To: design team
Subject: kick-off, folding camera quadcopter

A brand that sells gadgets through its own web shop wants a small folding quadcopter with a camera, flown from a phone. Its buyers are beginners who fly in the living room and, on calm days, in the garden. Plan for 200,000 a year.

**Size.** Folded, it fits in 160 x 80 x 40 mm; parts that pull off by hand may lie beside it. Ready to fly, it measures at most 300 mm in length and in width, and weighs at most 120 g. It travels by parcel in a thin box, so a knock on the folded craft must not snap anything slender.

**Flight.** 7 minutes on a charge. It holds its height and place without help from the pilot. The phone shows a live 1280 x 720 picture, and the view can be set by hand from level to 30 degrees down.

**Power.** The buyer changes the battery without tools. It charges within 150 minutes from a 5 V USB supply, through the Micro-B lead that the brand already packs. A loose battery shows no live metal.

**Knocks.** Most returns follow the first crash.
- An open arm takes 10 N pressed down on its tip.
- A 5 N bump against a wall, from any side, must not bring the wall to the propellers.
- The motors cut out when a propeller is blocked.
- The buyer can change a broken propeller with one small screwdriver.

**Surroundings.** 5 to 40 °C, dry, some dust and grass.

**Making.** We have our own toolroom, moulding hall and assembly lines. Regular suppliers do die casting, turning, stamping, extrusion, springs, rubber, die cutting, sintered parts, circuit boards, printing and painting, and we buy motors, cells and radio modules from the trade.

Please come back with a layout, and say openly where it falls short.

---

**What the numbers ask for**

The pieces add up to about 101 g, an estimate. I aimed at 88 g, but size the drive for the heavier figure: 1.0 N of weight, or 0.25 N a rotor in hover. Seven minutes from a 500 mAh cell allows a mean current of 0.5 / 0.117 = 4.3 A.

The worst load on the structure is 10 N on an arm's tip. I place it on top of the pod, 46.7 mm from the hinge, so the hinge sees 0.47 N m.

**Folding four rotors into 80 mm**

Lift costs less power with a larger propeller; ideal hover power goes as one over the diameter. I take 81 mm. A 55 mm propeller would need about 1.5 times the power and bring the flight down to some five minutes. Two 81 mm discs do not fit side by side in the folded width, so both the arms and the blades must fold.

Arms hinged on level axes could fold under the belly. Each is about 57 mm long from hinge to tip, so opposite arms would overlap within 80 mm and have to be stacked. With its propeller an arm is 20 mm deep, and two layers would use the whole 40 mm. Upright hinges at the four corners lay all arms in one layer, in recesses along a narrow keel.

The arm's length is then caught from two sides. Folded, front and rear rotor axes stand 15.7 mm apart, and the 14.6 mm pods clear each other by about 1 mm. Open, the blade tips pass the body by about 2 mm. That leaves 50 mm from hinge to rotor.

**Getting torque from a 7 mm motor**

At full throttle a propeller needs about 2.9 mN m at 13,700 rpm for 0.4 N, an estimate to be tested. A 7 x 20 mm coreless motor gives 1.1 mN m at 2 A and 45,000 rpm. Direct drive fails; 36 teeth on 11 give 3.27 to 1, and 1.1 x 3.27 x 0.85 = 3.1 mN m. Four rotors then lift 1.6 N against 1.0 N of weight.

Brushless motors would last longer, but need three leads instead of two through each hinge, and a three-phase driver each.

An upright motor could use plain spur gears. Can and propeller would stand about 28 mm tall instead of 20, and push the shell's wings from 32 mm up to the height limit. So the motor lies along the arm and drives a crown gear.

Depth of mesh matters at module 0.3. The crown lies under the pinion, and lift pulls its hub up against a steel washer, which sets the depth. A push down on the propeller opens the mesh and lands on the lower bush after 0.2 mm. The pinion is acetal and the crown PA6. The stainless shaft runs in two bought bronze bushes, one in each half of the arm.

**A hinge that also carries the wires**

An acetal pin, screwed and keyed to the arm, turns in a chassis socket 9.5 mm long. A groove along the pin takes the two motor leads, so a plug can go up through the empty socket before the pin slides down beside its leads. At the groove the section modulus is about 13 mm³: 467 / 13 = 36 MPa, against roughly 60 for acetal.

Moulded shoulders end the 90 degree travel. At each end a lobe on the pin presses a springy finger of the chassis and pulls the arm home. I estimate this pull at 14 mN m, against about 3 from the rotor's reaction. A greased O-ring takes up the end play.

**The battery as the keel**

A door over a loose cell leaves the buyer with wires to plug in. Instead, the cased pack forms the middle of the keel. It hooks in at the rear, swings up, and a sprung bolt catches it by 1.8 mm. Two blades under the flight board enter narrow slots in the pack, whose contacts lie deep inside. Cell and contacts are rated 15 A, for the 12.4 A drawn while all motors speed up. A charger of 0.28 A and its Micro-B socket sit in the pack, so a spare can charge alone.

**Keeping walls off the blades**

A full ring round each disc would also guard nose and tail. But 280 mm of rim, 1.6 x 1.8 mm in section, adds about 0.85 g an arm, and the flight time has no reserve for that. I use a clip-on guard for each arm: two rails under the blades that rise to a bumper 54 mm from the rotor axis. The blade tip has 8.5 mm of room behind it. One guard fits all four arms.

**Camera and boards**

The lens sits in a drum on two stub axles; O-rings give it friction over its 30 degrees. A chassis wall 0.3 mm behind the drum takes a knock on the lens. The flight board lies on the spine with the barometer under foam, and a flow sensor looks down behind the battery. Video and Wi-Fi come as a bought module. Motor leads, lamp leads and the camera's flat flex run under the top shell.

**Moulding it 200,000 times**

Shells, arms and guards are ABS, the shells and arms with 1 mm walls, drafted for a straight pull wherever the shape allows. Arms at opposite corners are the same piece, so two hands of arm, cover, pin and blade serve four corners. Arms split at the motor's axis, and each half cradles the can. Blades are PP, which bends before it breaks; lenses are PC; feet are TPE.

**Putting it together and taking it apart**

Arms are built on the bench with motor, gears and propeller. Each goes on half folded, plug first, then pin, screw and foot. Lenses slide down into the chassis, the boards follow, and ten screws from below close the top shell. The pack and guards click on last.

Three cross-head screws free a propeller's cap, both blades and the hub. A hub pressed on its shaft would stay there when it breaks, so this one slides over a flat on the shaft. A blocked propeller loads the flat most: until it is cut, the stalled motor draws 3.7 / 0.46 = 8 A and puts about 13 mN m on the rotor. The flat then sees 3 x 13 / (0.72² x 5) = 15 MPa, which PA6 bears. Blades come in two hands that a buyer could mix up, so each carries the same raised letter, A or B, as the arm under it.

A motor is harder: the top shell and the arm must both come off.

**Check against the brief**

The model that follows does not yet have what I ask for under live metal, wall bumps and weak spots, and must not be released without it.

- Folded size: met, about 142 x 71 x 35 mm with the guards off, against 160 x 80 x 40.
- Open size: met, 256 x 198 x 35 mm against 300 in length and width.
- Mass: about 101 g against 120, to be weighed.
- Parcel knocks: to be tested. Folded blades stand some 3.5 mm proud of the waist, though they swing inward when pushed.
- Seven minutes: to be tested. Hover draws about 4 A, which takes 93 % of the cell and leaves almost no reserve. The cell must be sized anew for the heavier guards asked for below.
- Holding height and place: to be tested.
- Picture and tilt: met by the module's 1280 x 720 and the drum's 0 to 30 degrees; the radio link is to be tested.
- Battery change without tools: met; a finger slides the latch 2.8 mm, and no screw holds the pack.
- Charging: about 130 minutes estimated, to be tested.
- No live metal on the pack: to be tested with a probe. The contacts are recessed, but soldered tails lie about 5 mm behind 1 mm slots in the pack's floor, with only the leads before them. The tails and all other bare solder on the charging board must therefore be sealed under resin (not in the model yet), for the slits beside the pack's tongue and the guide slot in the same wall open on them too; whether the charger then stays cool enough is to be tested.
- 10 N on an arm: the pin holds by the sum above, and with about 44 MPa if the load sits at the very end, 57 mm out; the whole path is to be tested.
- Wall bumps: missed at nose and tail, where the blades reach past the body with nothing before them. At the sides the rails see about 31 MPa at 5 N, and near 39 if the bumper is hit at its end. That is close to ABS's limit, and the rails buckle upward, toward the blades, well before: near π² x 2300 MPa x 1.24 mm⁴ / (4 x 48² mm²) = 3 N. So the sides are missed too. A hit at the end nearer the craft's middle also folds the arm: 5 N x 23 mm = 115 mN m, and I estimate that the detent lets go near 67. Each guard needs a rim that also covers nose and tail, with rim and rails worked out for 5 N in strength and stiffness, and probably a larger cell to carry it, which takes longer to charge. Each open arm needs a catch that holds against 5 N anywhere on its guard, out to the far corners.
- Blocked propeller: the controller compares motor current with throttle and cuts the motors; to be tested.
- Propeller change: met for blades, cap and hub, with one small screwdriver. The hub is held by the cap's three screws; its play and balance on the shaft are to be tested.
- 5 to 40 °C and dust: to be tested. The motors' cooling slots are open to grass.
- 200,000 a year: not shown; each mould's cavities and cycle time have to be worked out.

One weak spot is my own trade-off: lift falls to about 0.34 N a rotor at half charge, so climbs get slow. Two more stay open. Pressed down at its bumper, a guard gives at about 1.2 N (43 MPa x 1.38 mm³ / 48 mm), barely more than the craft's weight, so its rails must be deeper. Folded, the hub screws clear the recess by only 0.2 mm, which the knuckle's 0.2 mm of upward play can use up; the recess needs more height.

design.py (build123d, millimetres) builds the pieces and their assembly, and ends with product, the parts list, where each made piece names the folder of its shop programs. Its other words: bodies: what moves as one, the first standing still; joins: how the copies of a body hold; joints: a tree, each at 0 in the pose drawn; stops: copies that meet at the end of a range; couples: gears, screws, belts and cables; followers: pushed along until they touch; springs: their two ends; cables: drawn only; order: each copy with the way it comes from, and how far; show: about six seconds of the product at work; limbs: a latch, tab or flap that bends as part of its piece; yearly: how many are made in a year; spec: the ratings, loads, sizes and flows of such a product; drives: what moves each axis; balances: it walks, flies, swims or balances. Part 1 of 3:

FILE: design.py
"""Folding pocket camera quadcopter. The nose points to -y, and +x is the craft's left."""

import functools
import math
from bisect import bisect

from build123d import *


WALL, DRAFT, RIB_DRAFT = 1.0, 1.0, 0.6
SIDES = (1, -1)

# Thread-forming screws, their bosses, and locating pegs
SCREW_D, PILOT_D, CLEAR_D, BOSS_D, WELL_D, TIP_ROOM = 1.4, 1.1, 1.5, 3.2, 3.2, 0.6
SHORT_SCREW, BODY_SCREW, POD_SCREW = 4, 6, 9
HUB_SCREW_D, HUB_SCREW, HUB_PILOT_D, HUB_CLEAR_D = 1.2, 4, 1.0, 1.3
SHAFT_SCREW, SHAFT_PITCH, SHAFT_TAPPED, SHAFT_DRILLED = 3, 0.25, 2.5, 3  # M1.2 machine screw in the end of each rotor shaft
PEG_D, PEG_PLAY, LEAD_IN = 1.3, 0.2, 0.3

# Body
BELLY, CEILING, SEAM = 3.3, 23, 24
FLOOR = BELLY + WALL
HALF_WIDTH, NOSE, TAIL = 33, -71.8, 70.5
OUTLINE = [(0, NOSE), (4.5, -71.2), (10, -69.8), (17, -68.4), (23, -66.9), (27.3, -64.4), (30.6, -60.2), (32.3, -54), (HALF_WIDTH, -42), (32.6, -30), (31.4, -18),
           (30.2, -7), (29.9, 1), (30.5, 10), (31.9, 22), (32.8, 35), (HALF_WIDTH, 46), (32.2, 56), (29.7, 62.2), (25.3, 66.1), (18, 68.7), (9, 70.1), (0, TAIL)]
HULL_ROWS = [(BELLY, 29, -67.8, 63), (9, 30.2, -69.4, 66.4), (15, 31.3, -70.5, 68.6), (SEAM, 32.8, -71.6, 70.3)]  # z, half width, nose, tail
CHIN_START, CHIN_ANGLE, CHIN_EDGE = -57, 12, 1.2
KEEL = [(13.2, 47.3, 13), (28, 53.3, 6), (46, 72, 9), (70, 72, 9)]  # x, y and corner radius of a side recess, at the belly
KEEL_HALF, KEEL_LEAN, COVE = KEEL[0][0], 8.5, 3
KEEL_RIBS, KEEL_RIB_FOOT = [(15.5, -41), (17.2, 45)], 11.5  # x and y at the foot
SHELF_SCREWS, SHELF_SEAT = [(26.5, -43), (24.5, 14), (26.5, 43)], 24.3
END_SCREWS, END_SEAT = [(12.5, -62), (12.5, 58.5)], 19
GILL_AT, GILL_PITCH, GILL_SIZE, GILL_ANGLE = (22.5, 21.5), 6, (8, 1.3), 32
BELLY_SLOTS, BELLY_SLOT_W = [(12, -50, 3), (12, 50, 5)], 1.3  # x, y, length
LIP_Y, LIP_L, LIP_H = (-30, 0, 30), 8, 1.2  # tabs that locate the top shell

# Top shell: heights of its crown over a grid
CROWN_X = (0, 8, 16, 20.5, 25.5, 30, 35)
CROWN = {-74: (26.5, 25.5, 25.3, 25.2, 25.1, 25.0, 24.9),
         -66: (28.1, 27.2, 26.3, 25.9, 26.0, 25.6, 25.1),
         -56: (29.9, 29.4, 28.2, 27.8, 29.5, 28.4, 26.4),
         -46: (31.6, 31.2, 29.9, 29.4, 31.8, 30.3, 27.4),
         -36: (33.1, 32.7, 31.4, 30.5, 32.3, 30.8, 27.8),
         -24: (34.3, 33.9, 32.6, 31.1, 30.9, 29.4, 27.1),
         -10: (35.0, 34.7, 33.5, 31.6, 29.8, 28.4, 26.7),
         5: (35.2, 34.9, 33.8, 31.9, 30.0, 28.6, 27.0),
         22: (35.1, 34.8, 33.7, 32.2, 30.8, 29.5, 27.9),
         40: (34.6, 34.3, 33.3, 32.3, 31.4, 30.3, 28.8),
         56: (32.7, 32.5, 31.9, 31.4, 30.6, 29.6, 28.3),
         73: (29.7, 29.5, 29.0, 28.6, 28.1, 27.6, 27.0)}
EDGE_RADIUS = {-73: 1.3, -66: 1.5, -58: 3.2, -40: 3.6, 0: 3.2, 50: 4, 72: 4.5}
TONGUE = [(0, -62.3), (5, -60.6), (8, -55), (8.9, -47), (10.4, -38), (13, -27), (16, -14)]
TONGUE_RISE = {-66: 0.9, -50: 0.9, -36: 0.6, -24: 0.1, -12: -0.6}
PANEL = [(0, 57.6), (10, 57.3), (17.5, 55.8), (21.6, 52), (23.4, 45), (24.4, 30), (24.8, 4)]
PANEL_DEPTH = {2: -0.6, 16: 0.1, 30: 0.7, 45: 1.3, 64: 1.5}
STEP_LEAN = 35
VENT_D, VENT_PITCH, VENT_START = (1.0, 1.3), 2.5, 32  # at the edge of the field, and within it
VENT_ROWS = [(8, 8), (7, 7), (6, 8), (5, 7), (0, 8), (1, 7), (0, 8), (1, 7), (0, 6), (1, 5)]  # first and last column on each side
BUTTON_Y, BUTTON_D, BUTTON_PLAY, BUTTON_TOP, BUTTON_DISH, BUTTON_DOME_D = 22.5, 9.6, 0.5, 35.2, 0.5, 5
BUTTON_SEAT, BUTTON_FLANGE_D, BUTTON_SOCKET, BUTTON_GRIP, BUTTON_TRAVEL = 33, 11.6, 2.8, 0.05, 0.25
BUTTON_FLANGE_Z = BUTTON_SEAT - 0.4  # the button is pressed on its switch, and stands clear so that the shell never holds it pressed

# Lamps: middle of the window, the way it faces, half its width, its sill
FRONT_LAMP = ((17.3, -68.1), 14, 5.9, 19.4)
TAIL_LAMP = ((0, 70.1), 180, 21, 21)
LAMP_FRAME, LAMP_FRAME_DEPTH = 2.6, 0.15  # each front window runs on toward the nose as a shallow recess
LENS_FLANGE, LENS_PLAY, LAMP_SETBACK, LENS_SEAT, LENS_RIB_TOP, LENS_RIB_DEPTH = 0.9, 0.1, 3.4, (4, 5.7), 22.8, (6.1, 4.7)
LAMP_BOARD, LAMP_Z, BOARD_T = (9, 4.4), 21.6, 0.8

# Camera
CAMERA_AT, CAMERA_TILT = (0, -63.3, 10.8), 30
DRUM_R, DRUM_HALF, SNOUT_D, SNOUT_L = 6, 4.7, 8.6, 7.5
CAMERA_SLOT_W, CAMERA_SLOT_END = 10.2, -57.2
STUB_D, CHEEK_T, TOE_W, STOP_PEG_D, STOP_PEG_R, STOP_PEG_ANGLE = 3, 1.3, 1.7, 1.8, 4.6, -8
DRUM_PEGS, DRUM_PEG_D = [(-1.2, 4.4), (-1.2, -4.4)], 1.2
LENS_D, LENS_FRONT, SENSOR_W, SENSOR_T = 6, 6.5, 6, 2.6  # M6 x 0.35 lens barrel
CAMERA_CORD, RING_SQUEEZE = 1, 0.2  # O-rings give the camera its friction
CHEEK_X = DRUM_HALF + CAMERA_CORD * (1 - RING_SQUEEZE)
BACKSTOP_GAP, BACKSTOP_RISE, FLEX_NOTCH, GUSSET_X, GUSSET_L = 0.3, 0.5, (5.4, 1.3), 2.9, 8  # the wall behind the drum rises so far above its axle
BACKSTOP_Y = CAMERA_AT[1] + DRUM_R + BACKSTOP_GAP
FLOW_AT, FLOW_WINDOW_D, FLOW_SIZE = (4, 45), 2.6, (9, 8, 4)

# Battery pack and its latch
PACK_FRONT, PACK_REAR, PACK_TOP, PACK_LEAN, PACK_PLAY = -28.2, 35.6, 15.2, 11, 0.2
BAY_ROOF = PACK_TOP + PACK_PLAY + WALL
GRILLE_START, GRILLE_ROWS, GRILLE_PITCH, GRILLE_SLOT = -23, 18, (4.3, 2.95), (2.3, 1.0)
CELL, CELL_Y, TAPE = (24, 42, 7), -2.3, (12, 26, 1)
TAB_W, TAB_BARB, TAB_PLAY, TAB_ROOT, TAB_WINDOW_TOP, PACK_SWING = 8, 0.7, 0.4, 14, 11.5, 35
GUIDE_X, GUIDE_W, GUIDE_DEPTH, GUIDE_FOOT, GUIDE_PLAY, GUIDE_FLARE = -9, 1.6, 2.3, 6.5, 0.12, 1.3
CONTACT_Y, CONTACT_PITCH, CONTACT_BLADE, CONTACT_TIP, CONTACT_RECESS, TAIL_D, TAIL_HOLE_D = 23, 4, (0.6, 3), 12, 1.2, 1.1, 1.3
PLUG, PACK_SOCKET, PACK_SOCKET_Y, PACK_TAIL_Y, PACK_LEAD_Y = (7.4, 5), (7.6, 8.6), 24.5, 27, 30
PACK_BOARD, PACK_BOARD_Y, PACK_BOARD_Z, PACK_RIB_X, THERMISTOR_X = (24, 12), 25.7, 9.4, (5.2, 9), -4.6
USB_X, USB_WINDOW = 8.8, (3.6, 8.4)  # USB Micro-B socket, hidden while the pack is in the craft
LATCH_AT, LATCH_SLOT, LATCH_TRAVEL = (3.5, -32.5), (14, 4.4), 2.8
SLIDER_X, SLIDER_Y, SLIDER_TOP = (-4, 11.6), (-35.6, -29.5), 8.7
BOLT_X, BOLT_TIP, BOLT_H, BOLT_CATCH, CHANNEL_LEAN = (2, 5), -25.5, 2.4, 1.8, 9
SPRING_D, SPRING_WIRE, SPRING_COILS, SPRING_FITTED, SPRING_FREE, SPRING_Y = 3, 0.35, 12, 9.6, 14.2, -31.2
KEEPER_SCREW, KEEPER_PEG, KEEPER_T, KEEPER_Z = (1, -38.2), (-8.9, -36.6), 1.2, SLIDER_TOP + 0.15

# Boards
BOARD, BOARD_CORNER, BOARD_Y, BOARD_Z = (28, 60), 2, 4, 22
BOARD_SCREWS, BOARD_PEGS, BOARD_HOLE_D = [(-11, -23), (11, 31), (-11, 31)], [(11, -23)], 1.6
BOARD_RESTS, REST_D = [(11.5, BOARD_Y), (-11.5, BOARD_Y)], 2  # they bear the push of a plug
VIDEO_BOARD, VIDEO_Y, AERIAL = (18, 30, 2.6), -2, 31
BAROMETER_AT, BAROMETER, FOAM, PAD_CORNER = (0, -14), (2.5, 2, 0.95), (5, 5, 3), 0.8  # the foam is pressed down over the barometer
SOCKETS = {"motor front left": (10.8, -14), "motor front right": (-10.8, -14), "motor rear left": (10.8, 23), "motor rear right": (-10.8, 23),
           "lamp left": (6.6, -22.6), "lamp right": (-6.6, -22.6), "lamp tail": (-6.7, 30.6), "video": (0, -22.6), "flow": (9, 6.5)}
SOCKET_PITCH, FINE_PITCH, SOCKET_H, SUPPLY_Y, LAMP_PITCH, LAMP_PAD_Y = 1.2, 0.8, 3.4, 27.8, 2.2, -1

# Arm, drawn about its rotor axis, with the motor along -x and its outer side toward +y
PIVOT = (24, 58)
KNUCKLE, KNUCKLE_R, SKEW = (-50, -4), 5.3, 4
ARM_MID, ARM_HALF, ARM_EDGE, ARM_DRAFT = 8.5, 5.5, 2.2, 2
ARM_BOTTOM, ARM_TOP = ARM_MID - ARM_HALF, ARM_MID + ARM_HALF
POD_R, BOW_START, BOW_R = 7.3, -27, 75
SHOULDER_R, STOP_ANGLE, FOLD = 8.6, 112, 90
HEEL_NUB, HEEL_NUB_D, HEEL_NUB_TOP = (-52.5, 3.6), 1.9, 12.2
SCOOP_FROM, SCOOP_TO, SCOOP_Y, SCOOP_R = -40, -13, 3.3, 4
ARM_SLOTS, ARM_SLOT_W = [(-28.3, 2.6), (-22.8, 4.6)], 1.0  # middle, length
POD_SCREWS, MID_SCREW, ARM_PEGS = [(-6.4, 4.8), (-6.4, -4.8)], (-30.5, -1.2), [(-10.2, -5.3), (-37, 4.6)]
FOOT_D, FOOT_BOSS_D, FOOT_STRETCH = 8, 6, 0.3

# Hinge
HINGE_RING_D, HINGE_CORD, RING_GAP = 6, 1.2, 1.05  # the greased O-ring only takes up the end play, so that the detent can pull the arm home
RING_SEAT, RING_WELL_D, KNUCKLE_TOP, SPIGOT_PLAY = 13.4, 8.6, 15, 0.3
NOTCH_R, NOTCH_TOP = 6.5, KNUCKLE_TOP + 0.2
PIN_D, PIN_END, PIN_PLAY, SOCKET_D, SOCKET_TOP, PIN_FLANGE_R, PIN_FLANGE_H = 5.7, 4, 0.05, 6.1, 24, 4.3, 1
PIN_FLATS, PIN_FLAT_H = (1.45, -1.9), 3
GROOVE_W, GROOVE_Z, GROOVE_ANGLE = 1.7, 8.5, 60  # the motor's leads lie in it, plug and all
DETENT_R, DETENT_LIFT, DETENT_FLANK, DETENT_NOSE, DETENT_T, DETENT_ROOT = 5.35, 0.65, 40, 1.1, 1.2, (9, 1.5)  # the root: width, thickness
DETENT_PRELOAD = 0.45  # so far a lobe holds the finger bent at each end of the fold, which takes up the hinge's play

# Rotor drive
MOTOR_D, MOTOR_L, MOTOR_SHAFT_D, MOTOR_SHAFT_L, MOTOR_NOSE_D, MOTOR_FACE = 7, 20, 1, 5, 2.5, -7.6  # 7 x 20 coreless motor
MOTOR_PLAY, CRUSH, PIP_D, PIP_X, PIP_ANGLES = 0.1, 0.03, 1, (-26.05, -19), (50, 140)  # the can crushes the pips, so the halves always shut
TUBE_R = MOTOR_D / 2 + MOTOR_PLAY + WALL  # the arm's two halves cradle the motor
MOTOR_PAD, MOTOR_PAD_X = (4, 5, 1.5), -9.8  # adhesive foam, squeezed by a third, lifts it into its saddle and keeps it from turning
MODULE, PINION_TEETH, CROWN_TEETH, PINION_SHIFT, PRESSURE_ANGLE, BACKLASH = 0.3, 11, 36, 0.3, 20, 0.1
PINION_R, PINION_W, PINION_X, PINION_BORE = 2, 2, -6.15, 0.98
CROWN_RING, CROWN_TIP, CROWN_ROOT, CROWN_T, CROWN_HUB_D = (5.1, 5.9), 1.45, 2.15, 0.8, 3.2  # tip and root: under the motor's axis
LOWER_BUSH, UPPER_BUSH, BUSH_GRIP, BUSH_LIP, BUSH_PLAY = (1.5, 3, 1.5), (2, 3.5, 2), 0.07, 0.3, 0.03  # bore, outside, length
LOWER_BUSH_Z, WASHER_Z, WASHER_T, END_FLOAT, COLLAR_TOP = 3.7, 11.4, 0.2, 0.2, 14.5
UPPER_BUSH_Z, CROWN_Z = WASHER_Z + WASHER_T, ARM_MID - CROWN_ROOT - CROWN_T
SHAFT_FROM, KNURL_D, SHAFT_HEAD_D, KNURL_GRIP, STEP_L = 3.6, 1.7, 2.3, 0.06, 0.3
SHAFT_FLAT, HUB_PLAY = 0.9, 0.02  # from the axis to the flat that turns the hub, and the hub's play all round
CROWN_SEAT, HUB_SEAT = (CROWN_Z + 0.4, WASHER_Z - 0.4), COLLAR_TOP + 0.5

# Propeller
PROP_R, HINGE_R = 40.5, 4.8
HUB_Z, HUB_BAR, ROOT_H, CAP_T, CAP_H, BLADE_PLAY = 15.3, 0.8, 3.9, 1.1, 1.6, 0.1
ROOT_D, PIVOT_D, POST_D, HUB_W, HUB_WAIST, CAP_BOSS_D = 5.4, 2.9, 3.7, 4.8, 4, 3.7
GATE_FLAT = 0.3  # on the back of a blade's root, so that the stub of its gate swings clear of the hub's post
ROOT_Z = HUB_Z + HUB_BAR + BLADE_PLAY
CAP_Z = ROOT_Z + ROOT_H + BLADE_PLAY
# from the blade's hinge: radius, leading edge, trailing edge, height of the leading edge, drop to the trailing edge, thickness
BLADE_ROWS = [(1.7, 1.6, -1.5, 3.4, 1.5, 1.4), (4, 2.3, -3.2, 3.8, 2.7, 1.3), (8, 3.4, -5.9, 4.2, 3.8, 1.15), (13, 4.1, -7.1, 4.6, 4.0, 1.05), (19, 4.2, -6.7, 4.8, 3.6, 1.0),
              (25, 3.8, -5.4, 4.9, 2.8, 0.95), (30, 3.2, -4.0, 4.9, 2.0, 0.9), (33, 2.5, -2.8, 4.8, 1.4, 0.85), (34.8, 1.6, -1.5, 4.6, 0.8, 0.8), (PROP_R - HINGE_R, 0.5, -0.3, 4.3, 0.2, 0.6)]
CAMBER = 0.05
AEROFOIL = {0: 0, 0.01: 0.4, 0.04: 0.7, 0.12: 0.92, 0.3: 1, 0.6: 0.95, 0.8: 0.85, 0.93: 0.68, 1: 0.4}  # along the chord: the part of its thickness, as fine aft as will fill

# Raised letters that match a blade to its arm: outline, then holes, each point to the right and up
LETTER_RISE, BLADE_LETTER_X, ARM_LETTER_X = 0.2, 12, -9.5
LETTERS = {"A": [[(-1.4, -1.5), (-0.85, -1.5), (-0.59, -0.8), (0.59, -0.8), (0.85, -1.5), (1.4, -1.5), (0.3, 1.5), (-0.3, 1.5)], [(-0.41, -0.3), (0.41, -0.3), (0, 0.82)]],
           "B": [[(-1.1, -1.5), (0.7, -1.5), (1.1, -1.1), (1.1, -0.4), (0.8, 0), (1.1, 0.4), (1.1, 1.1), (0.7, 1.5), (-1.1, 1.5)],
                 [(-0.6, -1), (0.6, -1), (0.6, -0.25), (-0.6, -0.25)], [(-0.6, 0.25), (0.6, 0.25), (0.6, 1), (-0.6, 1)]]}

# Guard, drawn about the rotor axis and pointing along +x
GUARD_REACH, BUMPER_HALF, BUMPER_TIP_X, BUMPER_TIP_R, BUMPER_W, BUMPER_T, BUMPER_Z = 54, 23.6, 47.5, 1.6, 5, 1.6, 18.6
# a rail, which flares into the bumper: x, y, z, width, height
RAIL = [(4.8, 6.4, 10.7, 1.6, 1.8), (41, 3.35, 9.95, 1.6, 1.8), (42.5, 3.3, 10.1, 1.6, 1.85), (44, 3.5, 10.8, 1.6, 2.3), (45.5, 4.1, 12.6, 1.6, 2.9), (47, 4.9, 15.1, 1.8, 2.9),
        (48.3, 6, 17.1, 2.6, 2.5), (49.5, 7.2, 18.2, 4.2, 1.8), (51, 7.9, BUMPER_Z, 4.4, 1.3)]
RAIL_CORNER, RUNG_X, RUNG_D, RUNG_FLARE, RUNG_TILT = 0.55, (23, 42.3), 1.4, (3.8, 2, 1.6, 2, 3.8), 8
SADDLE_ANGLE, SADDLE_BOTTOM, SADDLE_TOP, SADDLE_T = 62, 9.7, 14.7, 1.2
KEY_W, KEY_Z, KEY_R, SADDLE_R = 8.2, 10.95, 5.1, 5.2
KEY_TOP, KEY_END, KEY_PLAY, KEY_TAPER, SHELF_END, CATCH_X = 12.85, 2, 0.05, 0.55, -3, -4
CATCH_Y = UPPER_BUSH[1] / 2 + WALL
PRONG_Y, PRONG_W, PRONG_BARB, PRONG_TIP, BARB_ANGLE = CATCH_Y + 0.1, 0.9, 0.45, -4.9, 55

# The four corners: x side, y side, then the angles of the hub and of its two blades as they stand
CORNERS = {"front left": (1, -1, -86, 8, -1.5), "front right": (-1, -1, -90, 2, -6), "rear left": (1, 1, -84, 11, -1), "rear right": (-1, 1, -88, 2, -6)}


def tan(degrees):
    return math.tan(math.radians(degrees))


def polar(radius, degrees, centre=(0, 0)):
    return centre[0] + radius * math.cos(math.radians(degrees)), centre[1] + radius * math.sin(math.radians(degrees))


def level(z):
    return Plane.XY.offset(z)


def pair(x, y):
    return (x, y), (-x, y)


def post(d, root, tip, draft=DRAFT):
    """An upright boss or core pin: d across at its tip, and wider by the draft at its root."""
    way, high = math.copysign(1, tip - root), abs(tip - root)
    place = Plane((0, 0, root), x_dir=(1, 0, 0), z_dir=(0, 0, way))
    return Solid.make_cone(d / 2 + high * tan(draft), d / 2, high, place) if draft else Solid.make_cylinder(d / 2, high, place)


def lead_in(d, face, way):
    """The chamfer at the mouth of a bore that runs from that face up (way 1) or down (way -1)."""
    return post(d - 0.1, face, face + way * (LEAD_IN + 0.05), 45)


def rib(x0, x1, y0, y1, root, tip, draft=0.0):
    """An upright block, x0 to x1 by y0 to y1 at its tip, and wider by the draft at its root."""
    def ring(z, more):
        a, b, c, d = min(x0, x1) - more, max(x0, x1) + more, min(y0, y1) - more, max(y0, y1) + more
        return Wire.make_polygon([(a, c, z), (b, c, z), (b, d, z), (a, d, z)])
    if not draft:
        return Solid.extrude(Face(ring(root, 0)), (0, 0, tip - root))
    return Solid.make_loft([ring(root, abs(tip - root) * tan(draft)), ring(tip, 0)], ruled=True)


def fair(table, at):
    """The value of a fair curve through a table of {place: size}."""
    xs, ys = list(table), list(table.values())
    at = min(max(at, xs[0]), xs[-1])
    k = min(bisect(xs, at), len(xs) - 1) - 1
    slope = lambda i: (ys[min(i + 1, len(xs) - 1)] - ys[max(i - 1, 0)]) / (xs[min(i + 1, len(xs) - 1)] - xs[max(i - 1, 0)])
    h = xs[k + 1] - xs[k]
    t = (at - xs[k]) / h
    return (1 + 2 * t) * (1 - t) ** 2 * ys[k] + t * (1 - t) ** 2 * h * slope(k) + t * t * (3 - 2 * t) * ys[k + 1] + t * t * (t - 1) * h * slope(k + 1)


def outline(z, half_width, nose, tail, side=1):
    """One side of the waisted plan, from nose to tail."""
    points = [(side * x * half_width / HALF_WIDTH, y * (nose / NOSE if y < 0 else tail / TAIL), z) for x, y in OUTLINE]
    steps = [0]
    for a, b in zip(OUTLINE, OUTLINE[1:]):
        steps.append(steps[-1] + math.dist(a, b))
    return Edge.make_spline(points, tangents=[(side, 0, 0), (-side, 0, 0)], parameters=steps, scale=False)


def plan(z, half_width, nose, tail, inset=0.0):
    return Wire([outline(z, half_width - inset, nose + inset, tail - inset, side) for side in SIDES])


def crown(x, y, inset=0.0):
    """Height of the top shell's dome and wings, or of what lies so far inside their slopes."""
    return fair({row: fair({-CROWN_X[1]: heights[1], **dict(zip(CROWN_X, heights))}, abs(x)) for row, heights in CROWN.items()}, y) - 1.06 * inset


def bonnet(inset=0.0):
    """The top shell before its steps, or what lies so far inside it: a loft through ribs that fan out from the button."""
    foot, ribs, stations = SEAM - inset, 44, 22
    rim = outline(foot, HALF_WIDTH - inset, NOSE + inset, TAIL - inset)
    sections = []
    for along in ((i / ribs) ** 1.15 for i in range(ribs + 1)):
        start = rim @ along
        run = Vector(0, BUTTON_Y, foot) - start
        depth, radius = abs(run.cross(rim % along).Z), fair(EDGE_RADIUS, start.Y) * (1 - 0.25 * inset) - 0.15 * inset
        points = []
        for part in (0.94 * (k / stations) * (k / stations + 0.02) for k in range(stations + 1)):
            p, t = start + run * part, depth * part / radius
            top = crown(p.X, p.Y, inset)
            points.append(Vector(p.X, p.Y, foot + (top - foot) * math.sqrt(1 - math.exp(-2 * t * (1 + t)))))
        under = Vector(points[-1].X, points[-1].Y, foot)
        sections.append(Wire([Edge.make_spline(points, parameters=list(range(stations + 1))), Edge.make_line(points[-1], under), Edge.make_line(under, start)]))
    half = Solid.make_loft(sections)
    return half.fuse(half.mirror(Plane.YZ))


def relief(edge, lift, way, inset):
    """A step in the crown inside that edge, with leaning flanks: raised by lift (way 1), or the room to sink it by lift (way -1)."""
    reach, low, high, flank_drop = max(x for x, _ in edge) + 2 + inset, SEAM + 3 - inset, BUTTON_TOP + 1.5, inset / math.sin(math.radians(STEP_LEAN))
    sections = []
    for y in (min(lift) + k * (max(lift) - min(lift)) / 10 for k in range(11)):
        top = [(x, y, crown(x, y, inset) + way * fair(lift, y)) for x in (reach * k / 8 for k in range(-8, 9))]
        rim = [top[-1], (reach, y, low + 0.5 if way > 0 else high - 0.5), (-reach, y, low + 0.5 if way > 0 else high - 0.5), top[0]]
        sections.append(Wire([Edge.make_spline(top, parameters=list(range(len(top)))), *(Edge.make_line(a, b) for a, b in zip(rim, rim[1:]))]))
    points = [(-x, y) for x, y in edge[:0:-1]] + edge
    line, rings = Edge.make_spline(points), []
    for z in (low, high):
        ring = [Vector(x, y, z) + line.tangent_at(Vector(x, y)).cross(Vector(0, 0, 1)) * (crown(x, y) - flank_drop - z) * tan(STEP_LEAN) for x, y in points]
        rings.append(Wire([Edge.make_spline(ring, parameters=[line.param_at_point(Vector(p)) for p in points]), Edge.make_line(ring[-1], ring[0])]))
    return Solid.make_loft(sections) & Solid.make_loft(rings, ruled=True)


@functools.cache
def shell_room(inset=0.0):
    """The top shell as a solid with its raised tongue and sunk panel, or what lies so far inside it."""
    with BuildPart() as room:
        add(bonnet(inset))
        add(relief(TONGUE, TONGUE_RISE, 1, inset))
        add(relief(PANEL, PANEL_DEPTH, -1, inset), mode=Mode.SUBTRACT)
    return room.part


@functools.cache
def hull(inset=0.0):
    """The chassis before its recesses, or what lies so far inside it."""
    (z0, *low), (z1, *high) = HULL_ROWS[-2:]
    rows = [*HULL_ROWS[:-1], (z1 + 2, *(b + 2 * (b - a) / (z1 - z0) for a, b in zip(low, high)))]
    with BuildPart() as body:
        add(Solid.make_loft([plan(*row, inset) for row in rows]))
        if inset:
            split(bisect_by=level(BELLY + inset))
        split(bisect_by=Plane((0, CHIN_START, BELLY), x_dir=(1, 0, 0), z_dir=(0, tan(CHIN_ANGLE), 1)).offset(inset))
        if inset < WALL / 2:
            fillet(body.faces().filter_by(GeomType.PLANE).sort_by(Axis.Y)[0].edges().filter_by(GeomType.LINE, reverse=True), CHIN_EDGE)
    return body.part


@functools.cache
def recess(more=0.0):
    """The room in the left flank that the folded arms lie in, grown by more."""
    below = 1
    with BuildPart() as room:
        with BuildSketch(level(BELLY - below)):
            Polygon(*[(x, -y) for x, y, _ in KEEL[::-1]], *[(x, y) for x, y, _ in KEEL], align=None)
            for x, y, radius in KEEL:
                fillet([v for v in vertices() if abs(v.X - x) + abs(abs(v.Y) - y) < 0.01], radius)
            offset(amount=more + below * tan(KEEL_LEAN), kind=Kind.INTERSECTION)
        top = CEILING + 1.6 * more
        extrude(amount=(top - BELLY + below), taper=KEEL_LEAN)
        fillet(room.faces().sort_by(Axis.Z)[-1].edges(), COVE + 2 * more)
    return room.part


@functools.cache
def notch(more=0.0):
    """The corner that a knuckle turns in, about the pivot; its two flanks are the arm's stops."""
    with BuildPart() as room:
        with BuildSketch():
            Polygon((0, 0), polar(20, -STOP_ANGLE), (20, -20), (20, 20), polar(20, STOP_ANGLE), align=None)
            Circle(NOTCH_R)
            offset(amount=more + ARM_MID * tan(DRAFT) + 0.02, kind=Kind.INTERSECTION)
        extrude(amount=NOTCH_TOP + more, taper=DRAFT)
    return room.part


def both_sides(*solids):
    return [*solids, *(solid.mirror(Plane.YZ) for solid in solids)]


def at_pivots(solid):
    """A solid drawn about the rear left pivot, at all four."""
    rear = solid.moved(Location(PIVOT))
    return both_sides(rear, rear.mirror(Plane.XZ))


@functools.cache
def bay(more=0.0):
    """The side view of the battery pack, grown by more and drawn right across the keel."""
    low, top, grow = BELLY - 1, PACK_TOP + more, more * math.hypot(1, tan(PACK_LEAN))
    lean = lambda z: (z - BELLY) * tan(PACK_LEAN) - grow
    with BuildPart() as room:
        with BuildSketch(Plane.YZ):
            Polygon((PACK_FRONT + lean(low), low), (PACK_REAR - lean(low), low), (PACK_REAR - lean(top), top), (PACK_FRONT + lean(top), top), align=None)
        extrude(amount=PIVOT[0], both=True)
    return room.part


@functools.cache
def chassis_room(inset):
    """What lies so far inside the chassis."""
    return hull(inset).cut(*both_sides(recess(inset))).cut(*at_pivots(notch(inset)), bay(PACK_PLAY + inset))


def arm_plan(inset=0.0):
    """The arm's bow, from the pod to the two shoulders beside the knuckle."""
    aside, radius = math.degrees(inset / (SHOULDER_R - inset)), POD_R - inset
    heel = polar(SHOULDER_R - 1.3 * inset, STOP_ANGLE + SKEW - aside, KNUCKLE)
    toe = polar(SHOULDER_R, FOLD - STOP_ANGLE + SKEW, KNUCKLE)
    bow = polar(BOW_R - inset, 102, (BOW_START, POD_R - BOW_R))
    with BuildSketch() as sketch:
        with BuildLine():
            pod = CenterArc((0, 0), radius, -93, 183)
            Line(pod @ 1, (BOW_START, radius))
            back = TangentArc((BOW_START, radius), bow, tangent=(-1, 0))
            TangentArc(bow, heel, tangent=back % 1)
            flank = (SCOOP_FROM + 2, (pod @ 0).Y + ((pod @ 0).X - SCOOP_FROM - 2) * tan(3))
            Polyline(heel, polar(inset, STOP_ANGLE + SKEW - 90, KNUCKLE), *([] if inset else [toe]), flank, pod @ 0)
        make_face()
    return sketch.sketch


@functools.cache
def scoop(more=0.0):
    """The hollow in the arm's inner side, which leaves half a tube round the motor, and an air way beside it."""
    with BuildPart() as cut:
        with BuildSketch(level(ARM_MID - 1)):
            with Locations(((SCOOP_FROM + SCOOP_TO) / 2, SCOOP_Y - 10)):
                RectangleRounded(SCOOP_TO - SCOOP_FROM + 2 * more, 20 + 2 * more, SCOOP_R + more)
        extrude(amount=ARM_HALF + 2, taper=-ARM_DRAFT)
        with BuildSketch(Plane.YZ.offset(SCOOP_FROM - 5)):
            with Locations((0, ARM_MID)):
                Circle(TUBE_R - more)
                Rectangle(POD_R, 2 * (TUBE_R - more), align=(Align.MIN, Align.CENTER))
        extrude(amount=-SCOOP_FROM, mode=Mode.SUBTRACT)
    return cut.part


@functools.cache
def arm_skin(inset=0.0, knuckle_top=ARM_TOP):
    """The upper half of an arm as a solid, or what lies so far inside it."""
    with BuildPart() as knuckle:
        with Locations(KNUCKLE):
            add(post(2 * (KNUCKLE_R - inset), ARM_MID, knuckle_top - inset))
        fillet(knuckle.edges().group_by(Axis.Z)[-1], 0.4)
    with BuildPart() as arm:
        extrude(arm_plan(inset).moved(Location((0, 0, ARM_MID))), ARM_HALF - inset, dir=(0, 0, 1), taper=ARM_DRAFT)
        fillet([e for e in arm.faces().sort_by(Axis.Z)[-1].edges() if e.length > SHOULDER_R + 1], ARM_EDGE - inset)
        add(scoop(inset), mode=Mode.SUBTRACT)
        add(knuckle.part)
    return arm.part


def blade_section(radius, lead, trail, high, drop, thick, apron=0.0):
    """A cambered aerofoil with a round nose and a narrow land at its trailing edge. With an apron: all that lies above its camber line, out to that width."""
    mid = lambda t: Vector(radius, lead + (trail - lead) * t, high - thick / 2 - drop * t + 4 * CAMBER * (lead - trail) * t * (1 - t))
    if apron:
        rim = [mid(1), Vector(radius, -apron, mid(1).Z), Vector(radius, -apron, apron), Vector(radius, apron, apron), Vector(radius, apron, mid(0).Z), mid(0)]
        return Wire([Edge.make_spline([mid(t) for t in AEROFOIL], parameters=list(AEROFOIL)), *(Edge.make_line(a, b) for a, b in zip(rim, rim[1:]))])
    spots = [(t, -1) for t in reversed(AEROFOIL) if t] + [(t, 1) for t in AEROFOIL]
    skin = Edge.make_spline([mid(t) + Vector(0, 0, way * AEROFOIL[t] * thick / 2) for t, way in spots], parameters=[way * math.sqrt(t) for t, way in spots])
    return Wire([skin, Edge.make_line(skin @ 1, skin @ 0)])


def raised_letter(name, x, low, high):
    """A letter about (x, 0), with its top toward +x. An A is the same in a mirror, so it is drawn before its piece is mirrored."""
    outer, *holes = (Wire.make_polygon([(x + up, -across, low) for across, up in line]) for line in LETTERS[name])
    return Solid.extrude(Face(outer, holes), (0, 0, high - low))


def bumper_plan():
    with BuildSketch() as sketch:
        with BuildLine():
            outer, tip, inner = (polar(BUMPER_TIP_R, angle, (BUMPER_TIP_X, BUMPER_HALF)) for angle in (25, 110, 195))
            for side in SIDES:
                ThreePointArc(*[(x, side * y) for x, y in (outer, tip, inner)])
            ThreePointArc(outer, (GUARD_REACH, 0), (outer[0], -outer[1]))
            ThreePointArc(inner, (GUARD_REACH - BUMPER_W, 0), (inner[0], -inner[1]))
        make_face()
        with Locations((GUARD_REACH - BUMPER_W - 0.4, 0)):
            RectangleRounded(6, 11, 2.2, mode=Mode.SUBTRACT)
    return sketch.sketch


def guard_socket(more=0.0, top=KEY_TOP, mouth=POD_R + 2):
    """The tapering socket that the guard's key fills, grown by more."""
    return rib(-KEY_W / 2 - more, KEY_W / 2 + more, KEY_Z - more, top + more, mouth, CATCH_X, KEY_TAPER).moved(Location(Plane.YZ))


def make_guard():
    with BuildPart() as guard:
        extrude(bumper_plan().moved(Location((0, 0, BUMPER_Z))), BUMPER_T / 2, both=True)
        fillet(guard.edges().group_by(Axis.Z)[0] + guard.edges().group_by(Axis.Z)[-1], 0.5)
        # saddle, which hugs the shoulder of the pod and fills its window
        wall_r, knee = POD_R - (SADDLE_BOTTOM - ARM_MID) * tan(ARM_DRAFT) + 0.05, ARM_TOP - ARM_EDGE
        knee_r = POD_R - (knee - ARM_MID) * tan(ARM_DRAFT) + 0.05
        with BuildSketch(Plane.XZ.rotated((0, 0, -SADDLE_ANGLE))):
            with BuildLine():
                Polyline((SADDLE_R, SADDLE_TOP), (SADDLE_R, SADDLE_BOTTOM), (wall_r + SADDLE_T, SADDLE_BOTTOM), (knee_r + SADDLE_T, knee))
                RadiusArc((knee_r + SADDLE_T, knee), (SADDLE_R, SADDLE_TOP), -3)
            make_face()
        revolve(axis=Axis.Z, revolution_arc=2 * SADDLE_ANGLE)
        with BuildPart(mode=Mode.SUBTRACT):
            with BuildSketch(Plane.XZ):
                with BuildLine():
                    Polyline((knee_r, knee + 0.1), (wall_r, SADDLE_BOTTOM), (0, SADDLE_BOTTOM), (0, ARM_TOP), (SADDLE_R - 0.1, ARM_TOP))
                    RadiusArc((SADDLE_R - 0.1, ARM_TOP), (knee_r, knee + 0.1), ARM_EDGE)
                make_face()
            revolve(axis=Axis.Z)
            add(guard_socket(-KEY_PLAY, ARM_TOP + 1), mode=Mode.SUBTRACT)
        # the key runs in between the socket's floor, roof and cheeks
        add(guard_socket(-KEY_PLAY, mouth=SADDLE_R + 1).cut(rib(CATCH_X - 1, KEY_END, -KEY_W, KEY_W, 0, SADDLE_TOP), rib(0, PRONG_Y, -PRONG_Y, PRONG_Y, 0, SADDLE_TOP)))
        # two springy prongs reach past the bush's boss and click behind it
        with BuildSketch(level(KEY_Z + KEY_PLAY)):
            outer, barb = PRONG_Y + PRONG_W, CATCH_X - (PRONG_BARB - 0.1) / tan(BARB_ANGLE)
            Polygon((PRONG_Y, PRONG_Y), (PRONG_Y, outer), (CATCH_X, outer), (PRONG_TIP, outer - LEAD_IN), (PRONG_TIP, PRONG_Y - 0.1), (barb - 0.12, PRONG_Y - PRONG_BARB),
                    (barb, PRONG_Y - PRONG_BARB), (barb + PRONG_BARB / tan(BARB_ANGLE), PRONG_Y), align=None)
            mirror(about=Plane.XZ)
        extrude(amount=KEY_TOP - KEY_Z - 2 * KEY_PLAY, dir=(0, 0, 1))
        # rails and rungs
        with BuildPart():
            for rows in (RAIL[:2], RAIL[1:]):
                for x, y, z, width, high in rows:
                    with BuildSketch(Plane.YZ.offset(x)):
                        with Locations((y, z)):
                            RectangleRounded(width, high, RAIL_CORNER)
                loft()
            mirror(about=Plane.XZ)
        (x0, y0, z0, *_), (x1, y1, z1, *_), (_, y2, z2, *_) = RAIL[:3]
        along = (RUNG_X[0] - x0) / (x1 - x0)
        with Locations((RUNG_X[0], 0, z0 + along * (z1 - z0))):
            Cylinder(RUNG_D / 2, 2 * (y0 + along * (y1 - y0)), rotation=(90, 0, 0))
        for k, width in enumerate(RUNG_FLARE):
            with BuildSketch(Plane.XZ.offset(y2 * (k / 2 - 1))):
                with Locations((RUNG_X[1], z2)):
                    RectangleRounded(width, RUNG_D - 0.1, RAIL_CORNER, rotation=RUNG_TILT)
        loft()
    return guard.part


@functools.cache
def make_blade_b(letter="B"):
    """Turns anticlockwise seen from above."""
    with BuildPart() as blade:
        with BuildSketch():
            Circle(ROOT_D / 2)
            split(bisect_by=Plane.YZ.offset(GATE_FLAT - ROOT_D / 2))
        extrude(amount=ROOT_H)
        wing = Solid.make_loft([blade_section(*row) for row in BLADE_ROWS])
        add(wing)
        add(wing.moved(Location((0, 0, LETTER_RISE))) & raised_letter(letter, BLADE_LETTER_X, 0, 2 * ROOT_H))
        add(post(PIVOT_D + 0.25, 0, ROOT_H, RIB_DRAFT), mode=Mode.SUBTRACT)
    return blade.part


def make_blade_a():
    return mirror(make_blade_b("A"), Plane.XZ)


def hub_plan():
    """A bar with an eye at each end."""
    with BuildSketch() as sketch:
        Rectangle(2 * HINGE_R, HUB_WAIST)
        with Locations(*pair(HINGE_R, 0)):
            Circle(HUB_W / 2)
        fillet([v for v in sketch.vertices() if abs(abs(v.Y) - HUB_WAIST / 2) < 0.01], 3)
    return sketch.sketch


def make_hub():
    foot = HUB_SEAT - 0.2
    with BuildPart() as hub:
        extrude(hub_plan().moved(Location((0, 0, HUB_Z))), HUB_BAR, dir=(0, 0, 1))
        add(post(POST_D, HUB_Z + HUB_BAR, CAP_Z, RIB_DRAFT))
        add(post(POST_D, HUB_Z, foot))
        with Locations(*pair(HINGE_R, 0)):
            add(post(PIVOT_D, HUB_Z + HUB_BAR, CAP_Z, RIB_DRAFT))
            add(post(HUB_PILOT_D, CAP_Z, CAP_Z + CAP_H - HUB_SCREW - TIP_ROOM, 0), mode=Mode.SUBTRACT)
        add(post(SHAFT_HEAD_D + 2 * HUB_PLAY, foot, CAP_Z, 0).cut(rib(SHAFT_FLAT + HUB_PLAY, POST_D, -POST_D, POST_D, foot - 1, CAP_Z + 1)), mode=Mode.SUBTRACT)
        add(post(SHAFT_HEAD_D, foot, foot + 0.2, 45), mode=Mode.SUBTRACT)
    return hub.part


def make_hub_cap():
    """Screwed to the end of the shaft and to the hub's two pivots, so that the propeller cannot lift off."""
    with BuildPart() as cap:
        extrude(hub_plan(), CAP_T, dir=(0, 0, 1))
        fillet(cap.edges().group_by(Axis.Z)[-1], 0.3)
        with Locations(*pair(HINGE_R, 0)):
            add(post(CAP_BOSS_D, CAP_T, CAP_H, 5))
        fillet(cap.edges().group_by(Axis.Z)[-1], 0.3)
        with Locations((0, 0), *pair(HINGE_R, 0)):
            add(post(HUB_CLEAR_D, CAP_H, 0, 0), mode=Mode.SUBTRACT)
    return cap.part


def make_foot():
    with BuildPart() as foot:
        add(post(FOOT_D - 0.3, ARM_BOTTOM, 0, 3))
        fillet(foot.edges().group_by(Axis.Z)[0], 0.9)
        add(post(FOOT_BOSS_D - FOOT_STRETCH, ARM_BOTTOM, WALL, 0), mode=Mode.SUBTRACT)
        chamfer(foot.faces().sort_by(Axis.Z)[-1].inner_wires()[0].edges(), LEAD_IN)
    return foot.part


def lamp_spot(lamp, side=1):
    """The point on the floor under the middle of a lamp's window, turned so that the lamp shines along -y."""
    (x, y), facing, _, _ = lamp
    return Location((side * x, y, 0), side * facing)


def lamp_frame(lamp, side=1):
    """x runs along the lamp's window, y up, and z out of it."""
    return lamp_spot(lamp, side) * Rot(90, 0, 0)


def lamp_window(lamp, more=0.0, top=SEAM + 1):
    _, _, half, sill = lamp
    with BuildPart() as window:
        with BuildSketch(Plane(lamp_frame(lamp)).offset(1)):
            Polygon((0.8 - half - more, sill - more), (half + more - 0.8, sill - more), (half + more, SEAM + 1), (-half - more, SEAM + 1), align=None)
            fillet(vertices().group_by(Axis.Y)[0], 1 + more)
        extrude(amount=-4.2 - half / 8)
        if top < SEAM:
            split(bisect_by=level(top), keep=Keep.BOTTOM)
    return window.part


def lamp_windows(more=0.0):
    return [*both_sides(lamp_window(FRONT_LAMP, more)), lamp_window(TAIL_LAMP, more)]


def lens(lamp):
    top, home = SEAM - LENS_PLAY, lamp_frame(lamp).inverse()
    with BuildPart() as pane:
        add((lamp_window(lamp, -LENS_PLAY, top) & hull()).moved(home))
        add((lamp_window(lamp, LENS_FLANGE, top) & hull(WALL + 0.03)).moved(home))
        add(hull(2.1 * WALL).moved(home), mode=Mode.SUBTRACT)
        add(both_sides(rib(*LENS_SEAT, lamp[3] + 0.3, top - 0.3, -1.7 * WALL, -LAMP_SETBACK)))  # they carry the lamp board and bear on the chassis's ribs
    return pane.part


def lens_ribs(lamp, depth):
    """Two ribs on the chassis wall, with a notch that the lens slides down into."""
    face, sill = LAMP_SETBACK + LENS_PLAY, lamp[3] - LENS_FLANGE - LENS_PLAY
    with BuildPart() as ribs:
        add(both_sides(rib(LENS_SEAT[1] - WALL, LENS_SEAT[1], -1, depth, BELLY, LENS_RIB_TOP, RIB_DRAFT)))
        with BuildSketch(Plane.YZ):
            Polygon((-2, sill), (face - 0.03, sill), (face, LENS_RIB_TOP - 0.9), (face + 0.6, LENS_RIB_TOP + 0.1), (-2, LENS_RIB_TOP + 0.1), align=None)
        extrude(amount=LAMP_BOARD[0], both=True, mode=Mode.SUBTRACT)
    return ribs.part.moved(lamp_spot(lamp)).solids()


@functools.cache
def make_left_lens():
    return lens(FRONT_LAMP)


def make_right_lens():
    return mirror(make_left_lens(), Plane.YZ)


def make_tail_lens():
    return lens(TAIL_LAMP)


def camera_slot(more=0.0):
    half = CAMERA_SLOT_W / 2 + more
    with BuildPart() as slot:
        with BuildSketch(Plane.XZ.offset(-CAMERA_AT[1])):
            with Locations((0, CAMERA_AT[2])):
                Circle(half)
            Polygon(*pair(half + 0.2, 0)[::-1], *pair(half, CAMERA_AT[2]), align=None)
        extrude(amount=12)
        with BuildSketch(level(BELLY - 1)):
            with Locations((0, CAMERA_SLOT_END - 5)):
                RectangleRounded(2 * half, 10 + 2 * more, 2.5)
        extrude(amount=4.5)
    return slot.part


def camera_backstop():
    """A wall close behind the drum, which takes a knock on the lens. It joins the cheeks, is braced to the floor and notched for the flat flex."""
    top, back = CAMERA_AT[2] + BACKSTOP_RISE, BACKSTOP_Y + CHEEK_T
    slope = Plane((0, back, top), z_dir=(0, FLOOR - top, -GUSSET_L))
    with BuildPart() as backstop:
        add(rib(-CHEEK_X - CHEEK_T, CHEEK_X + CHEEK_T, BACKSTOP_Y, back, BELLY, top, RIB_DRAFT))
        add(both_sides(rib(GUSSET_X, GUSSET_X + WALL, BACKSTOP_Y + CHEEK_T / 2, back + GUSSET_L + WALL, BELLY, top, RIB_DRAFT).split(slope)))
        add(rib(-FLEX_NOTCH[0] / 2, FLEX_NOTCH[0] / 2, BACKSTOP_Y - 1, back + 1, top + 1, top - FLEX_NOTCH[1], DRAFT), mode=Mode.SUBTRACT)
    return backstop.part


def bolt_window(more=0.0):
    return rib(BOLT_X[0] - LATCH_TRAVEL - 0.2 - more, BOLT_X[1] + 0.2 + more, SLIDER_Y[1], BOLT_TIP + 0.2 + more, BAY_ROOF + 1, SLIDER_TOP - BOLT_H - 0.1 - more, DRAFT)


def tab_window():
    return rib(-TAB_W / 2 - TAB_PLAY, TAB_W / 2 + TAB_PLAY, PACK_REAR - 3, PACK_REAR + 2, FLOOR, TAB_WINDOW_TOP, DRAFT)


def pack_guides(more=0.0, flare=0.0):
    """A pointed rib on each end wall of the bay, which centres the pack before its hook, contacts and latch meet; grown and flared, the slots that take them."""
    half, foot = GUIDE_W / 2 + more, GUIDE_FOOT - more
    side = [(LEAD_IN + more, foot), (half, foot + 1.5), (half + 0.08, PACK_TOP - 0.6), (half + 0.1 + flare, PACK_TOP + 0.5)]
    front = side + [(-x, z) for x, z in side[::-1]]
    return [Solid.extrude(Face(Wire.make_polygon([(GUIDE_X + x, y + way * ((z - BELLY) * tan(PACK_LEAN) - 0.6), z) for x, z in front])), (0, way * (0.6 + GUIDE_DEPTH + 2 * more), 0))
            for y, way in ((PACK_FRONT, 1), (PACK_REAR, -1))]


def keel_rib(x, y):
    return rib(0, x + 4, y - 0.45, y + 0.45, SEAM, KEEL_RIB_FOOT, RIB_DRAFT).split(Plane((x, 0, KEEL_RIB_FOOT), z_dir=(-1, 0, tan(KEEL_LEAN))))


def body_screws():
    """x, y, height of the seat, length."""
    return [(side * x, y, seat, length) for spots, seat, length in ((SHELF_SCREWS, SHELF_SEAT, SHORT_SCREW), (END_SCREWS, END_SEAT, BODY_SCREW)) for x, y in spots for side in SIDES]


def wells(more=0.0):
    """The holes in the chassis that the body screws' heads sit in, grown by more."""
    roots = {SHELF_SEAT: CEILING + 0.5 if more else CEILING - 1, END_SEAT: BELLY + 0.5 if more else BELLY - 1}
    return [post(WELL_D + 2 * more, roots[seat], seat + more, RIB_DRAFT).moved(Location((x, y))) for x, y, seat, _ in body_screws()]

def hinge_tower():
    """About the rear left pivot: the socket, its web to the corner, and the springy finger that the pin's lobes click past."""
    roof, (width, thick) = NOTCH_TOP + WALL, DETENT_ROOT
    with BuildPart() as tower:
        with BuildSketch(level(roof - 0.5)):
            Polygon((0, 0), polar(12, 8), polar(12, 84), align=None)
        extrude(amount=3.6, taper=DRAFT)
        add(post(2 * PIN_FLANGE_R - 0.5, roof - 0.5, SOCKET_TOP, RIB_DRAFT))
    near, heel = DETENT_R - (thick - DETENT_T) / 2, DETENT_NOSE / 2 + DETENT_T / tan(DETENT_FLANK)
    with BuildPart() as finger:  # it tapers, which spreads the strain, and stands on the wall of the notch
        for z, face, back, half in ((roof, near, near + thick, width / 2), (SOCKET_TOP - 0.3, DETENT_R - 0.02, DETENT_R + DETENT_T + 0.02, heel + LEAD_IN)):
            with BuildSketch(level(z)):
                Polygon((-face, -half), (-face, half), (-back, half), (-back, -half), align=None)
        loft()
        with BuildSketch(level(SOCKET_TOP - 0.3)):
            Polygon((-DETENT_R, -DETENT_NOSE / 2), (-DETENT_R - DETENT_T, -heel), (-DETENT_R - DETENT_T, heel), (-DETENT_R, DETENT_NOSE / 2), align=None)
        extrude(amount=PIN_FLANGE_H + 0.3, dir=(0, 0, 1))
        add(rib(-near, -near - thick, -width / 2, width / 2, BELLY, roof, RIB_DRAFT))
    return [tower.part, finger.part]


@functools.cache
def make_chassis():
    cam_y, cam_z = CAMERA_AT[1:]
    spring_seat, (tower, finger) = BOLT_X[0] - SPRING_FITTED, hinge_tower()
    lens_holders = [*both_sides(*lens_ribs(FRONT_LAMP, LENS_RIB_DEPTH[0])), *lens_ribs(TAIL_LAMP, LENS_RIB_DEPTH[1])]
    with BuildPart() as fittings:  # what stands in the hollow and runs into its walls
        add([w for w in wells(WALL) if w.center().Z < SEAM - 2])
        add([*at_pivots(tower), *at_pivots(finger), *lens_holders])
        # cheeks that carry the camera's stub axles
        add(both_sides(rib(CHEEK_X, CHEEK_X + CHEEK_T, NOSE, BACKSTOP_Y + CHEEK_T / 2, BELLY, cam_z - STUB_D / 2 - 0.05, RIB_DRAFT),
                       rib(CHEEK_X, CHEEK_X + CHEEK_T, NOSE, cam_y - STUB_D / 2 - 0.07, BELLY, cam_z + STUB_D, RIB_DRAFT)))
        add(camera_backstop())
        # the latch's guide, its spring's seat, and the bosses of its keeper
        add(rib(spring_seat - WALL, SLIDER_X[1] - 1, SLIDER_Y[0] - 0.15 - WALL, SLIDER_Y[0] - 0.15, BELLY, KEEPER_Z, RIB_DRAFT))
        add(rib(spring_seat - WALL, spring_seat, SLIDER_Y[0] - 0.5, PACK_FRONT, BELLY, KEEPER_Z, RIB_DRAFT))
        with Locations(KEEPER_SCREW, KEEPER_PEG):
            add(post(BOSS_D, BELLY, KEEPER_Z))
        with Locations(KEEPER_PEG):
            add(post(PEG_D - PEG_PLAY - 0.05, SLIDER_TOP, KEEPER_Z + WALL))
        # pocket of the flow sensor
        with BuildSketch(level(BELLY)):
            with Locations(FLOW_AT):
                Rectangle(FLOW_SIZE[0] + 0.2 + 2 * WALL, FLOW_SIZE[1] + 0.2 + 2 * WALL)
                Rectangle(FLOW_SIZE[0] + 0.2, FLOW_SIZE[1] + 0.2, mode=Mode.SUBTRACT)
        extrude(amount=WALL + 2)
        # bosses of the flight board
        with Locations(*BOARD_SCREWS, *BOARD_PEGS):
            add(post(BOSS_D, BAY_ROOF - 0.5, BOARD_Z))
        with Locations(*BOARD_RESTS):
            add(post(REST_D, BAY_ROOF - 0.5, BOARD_Z))
        with Locations(*BOARD_PEGS):
            add(post(BOARD_HOLE_D - 0.15, BOARD_Z, BOARD_Z + BOARD_T + 0.4))
    with BuildPart() as chassis:
        add(hull())
        split(bisect_by=level(SEAM), keep=Keep.BOTTOM)
        add(both_sides(recess().cut(*(keel_rib(*spot) for spot in KEEL_RIBS))), mode=Mode.SUBTRACT)
        add([*at_pivots(notch()), bay(PACK_PLAY)], mode=Mode.SUBTRACT)
        add(chassis_room(WALL).cut(*fittings.solids()), mode=Mode.SUBTRACT)
        add([w for w in wells(WALL) if w.center().Z > SEAM - 2])
        add(at_pivots(finger.split(level(SEAM))))
        for y in LIP_Y:
            x = min(fair({b: a for a, b in OUTLINE}, y + k * LIP_L / 2) for k in (-1, 0, 1)) - WALL - 0.4
            add(both_sides(rib(x - WALL, x, y - LIP_L / 2, y + LIP_L / 2, SEAM - 0.5, SEAM + LIP_H, 3)))
        add(wells(), mode=Mode.SUBTRACT)
        add([post(CLEAR_D, seat - 1, seat + 2, 0).moved(Location((x, y))) for x, y, seat, _ in body_screws()], mode=Mode.SUBTRACT)
        add(at_pivots(post(RING_WELL_D - SPIGOT_PLAY - 0.2, NOTCH_TOP, RING_SEAT + RING_GAP, 15)))  # spigots, which centre the arms and press their O-rings
        add(at_pivots(post(SOCKET_D, SOCKET_TOP, RING_SEAT + RING_GAP, RIB_DRAFT)), mode=Mode.SUBTRACT)
        add(at_pivots(lead_in(SOCKET_D, SOCKET_TOP, -1)), mode=Mode.SUBTRACT)
        add([*(window.cut(*lens_holders) for window in lamp_windows()), camera_slot(), bolt_window(), tab_window()], mode=Mode.SUBTRACT)
        add(both_sides(lamp_window(FRONT_LAMP).moved(Location(polar(-LAMP_FRAME, FRONT_LAMP[1]))).cut(hull(LAMP_FRAME_DEPTH))), mode=Mode.SUBTRACT)
        add([post(PILOT_D, top, top - SHORT_SCREW - 0.2, 0).moved(Location(spot)) for spot, top in [(KEEPER_SCREW, KEEPER_Z), *((s, BOARD_Z) for s in BOARD_SCREWS)]], mode=Mode.SUBTRACT)
        # openings in the belly
        with BuildSketch(level(BELLY)):
            with Locations(LATCH_AT):
                SlotOverall(*LATCH_SLOT)
            with Locations(FLOW_AT):
                Circle(FLOW_WINDOW_D / 2)
            for x, y, length in BELLY_SLOTS:
                with Locations(*pair(x, y)):
                    SlotOverall(length, BELLY_SLOT_W, rotation=90)
        extrude(amount=WALL, mode=Mode.SUBTRACT)
        # gills in the ceiling of each recess
        with BuildSketch(level(CEILING - 1.5)):
            for side in SIDES:
                with Locations(*[(side * GILL_AT[0], GILL_AT[1] + k * GILL_PITCH) for k in range(3)]):
                    SlotOverall(*GILL_SIZE, rotation=side * GILL_ANGLE)
        extrude(amount=3, mode=Mode.SUBTRACT)
        # the pack's guides, and the window of the battery plug
        add(pack_guides())
        add(rib(-PLUG[0] / 2 - 0.1, PLUG[0] / 2 + 0.1, CONTACT_Y - PLUG[1] / 2 - 0.1, CONTACT_Y + PLUG[1] / 2 + 0.1, BAY_ROOF + 0.1, BAY_ROOF - WALL - 0.1, 5), mode=Mode.SUBTRACT)
    return chassis.part


def vents():
    """x, y and diameter."""
    grid = {(side * k, row) for row, (first, last) in enumerate(VENT_ROWS) for k in range(first, last + 1, 2) for side in SIDES}
    within = lambda k, row: all((k + a, row + b) in grid for a in SIDES for b in SIDES)
    return [(k * VENT_PITCH, VENT_START + row * VENT_PITCH, VENT_D[within(k, row)]) for k, row in sorted(grid | {(0, len(VENT_ROWS) - 1)})]


@functools.cache
def make_top_shell():
    cam_y, cam_z = CAMERA_AT[1:]
    high, stub = BUTTON_TOP + 1, STUB_D / 2 + 0.05
    peg_y, peg_z = polar(STOP_PEG_R, STOP_PEG_ANGLE + CAMERA_TILT, (cam_y, cam_z))
    x0, x1 = CHEEK_X + 0.1, CHEEK_X + 0.1 + WALL
    with BuildPart() as fittings:
        add([post(BOSS_D, high, seat + WALL, RIB_DRAFT).moved(Location((x, y))) for x, y, seat, _ in body_screws()])
        with Locations((0, BUTTON_Y)):
            add(post(BUTTON_D + BUTTON_PLAY + 2 * WALL, high, BUTTON_SEAT))
        # legs that shut the camera's bearings and end its tilt
        leg = rib(x0, x1, cam_y - stub + 0.3, peg_y + 1.2, high, cam_z - 1.2, RIB_DRAFT)
        leg = leg.cut(rib(0, 10, cam_y - 5, cam_y + stub, cam_z - 2, cam_z + stub), rib(0, 10, cam_y + stub + TOE_W, cam_y + 10, cam_z - 2, peg_z + STOP_PEG_D / 2))
        add(both_sides(leg))
    with BuildPart() as shell:
        add(shell_room())
        with Locations((0, BUTTON_Y)):
            add(post(BUTTON_D + BUTTON_PLAY, high, SEAM - 2, 0), mode=Mode.SUBTRACT)
        add(shell_room(WALL), mode=Mode.SUBTRACT)
        air = rib(-40, 40, NOSE - 5, TAIL + 5, SEAM + 1, high + 1).cut(shell_room(WALL / 2))
        add(fittings.part.cut(air).cut(post(BUTTON_D + BUTTON_PLAY, high, SEAM - 2, 0).moved(Location((0, BUTTON_Y)))))
        add([post(PILOT_D, seat, seat + length + TIP_ROOM, 0).moved(Location((x, y))) for x, y, seat, length in body_screws()], mode=Mode.SUBTRACT)
        add([post(d, SEAM + 2, high, 0).moved(Location((x, y))) for x, y, d in vents()], mode=Mode.SUBTRACT)
        with Locations((0, BUTTON_Y)):
            add(lead_in(BUTTON_D + BUTTON_PLAY, BUTTON_SEAT, 1), mode=Mode.SUBTRACT)
    return shell.part


def make_button():
    r, dome, bore, knob = BUTTON_D / 2, BUTTON_DOME_D / 2, (SWITCH_KNOB_D - BUTTON_GRIP) / 2, BOARD_Z + BOARD_T + SWITCH_H
    mouth, hollow, dish = knob - BUTTON_SOCKET, BUTTON_TOP - BUTTON_DISH - WALL, BUTTON_TOP - BUTTON_DISH
    with BuildPart() as button:
        with BuildSketch(Plane.XZ):
            with BuildLine():
                Polyline((0, BUTTON_TOP - 0.1), (0, knob), (bore, knob), (bore, mouth + LEAD_IN), (bore + LEAD_IN, mouth), (bore + 0.95, mouth), (bore + WALL, hollow), (r - WALL - 0.05, hollow),
                         (r - WALL, BUTTON_FLANGE_Z - WALL), (BUTTON_FLANGE_D / 2, BUTTON_FLANGE_Z - WALL), (BUTTON_FLANGE_D / 2, BUTTON_FLANGE_Z), (r, BUTTON_FLANGE_Z), (r - 0.05, BUTTON_TOP - 0.3),
                         (r - 0.35, BUTTON_TOP), (r - 1, BUTTON_TOP), (r - 1.6, dish), (dome, dish))
                TangentArc((0, BUTTON_TOP - 0.1), (dome, dish), tangent=(1, 0))
            make_face()
        revolve(axis=Axis.Z)
    return button.part
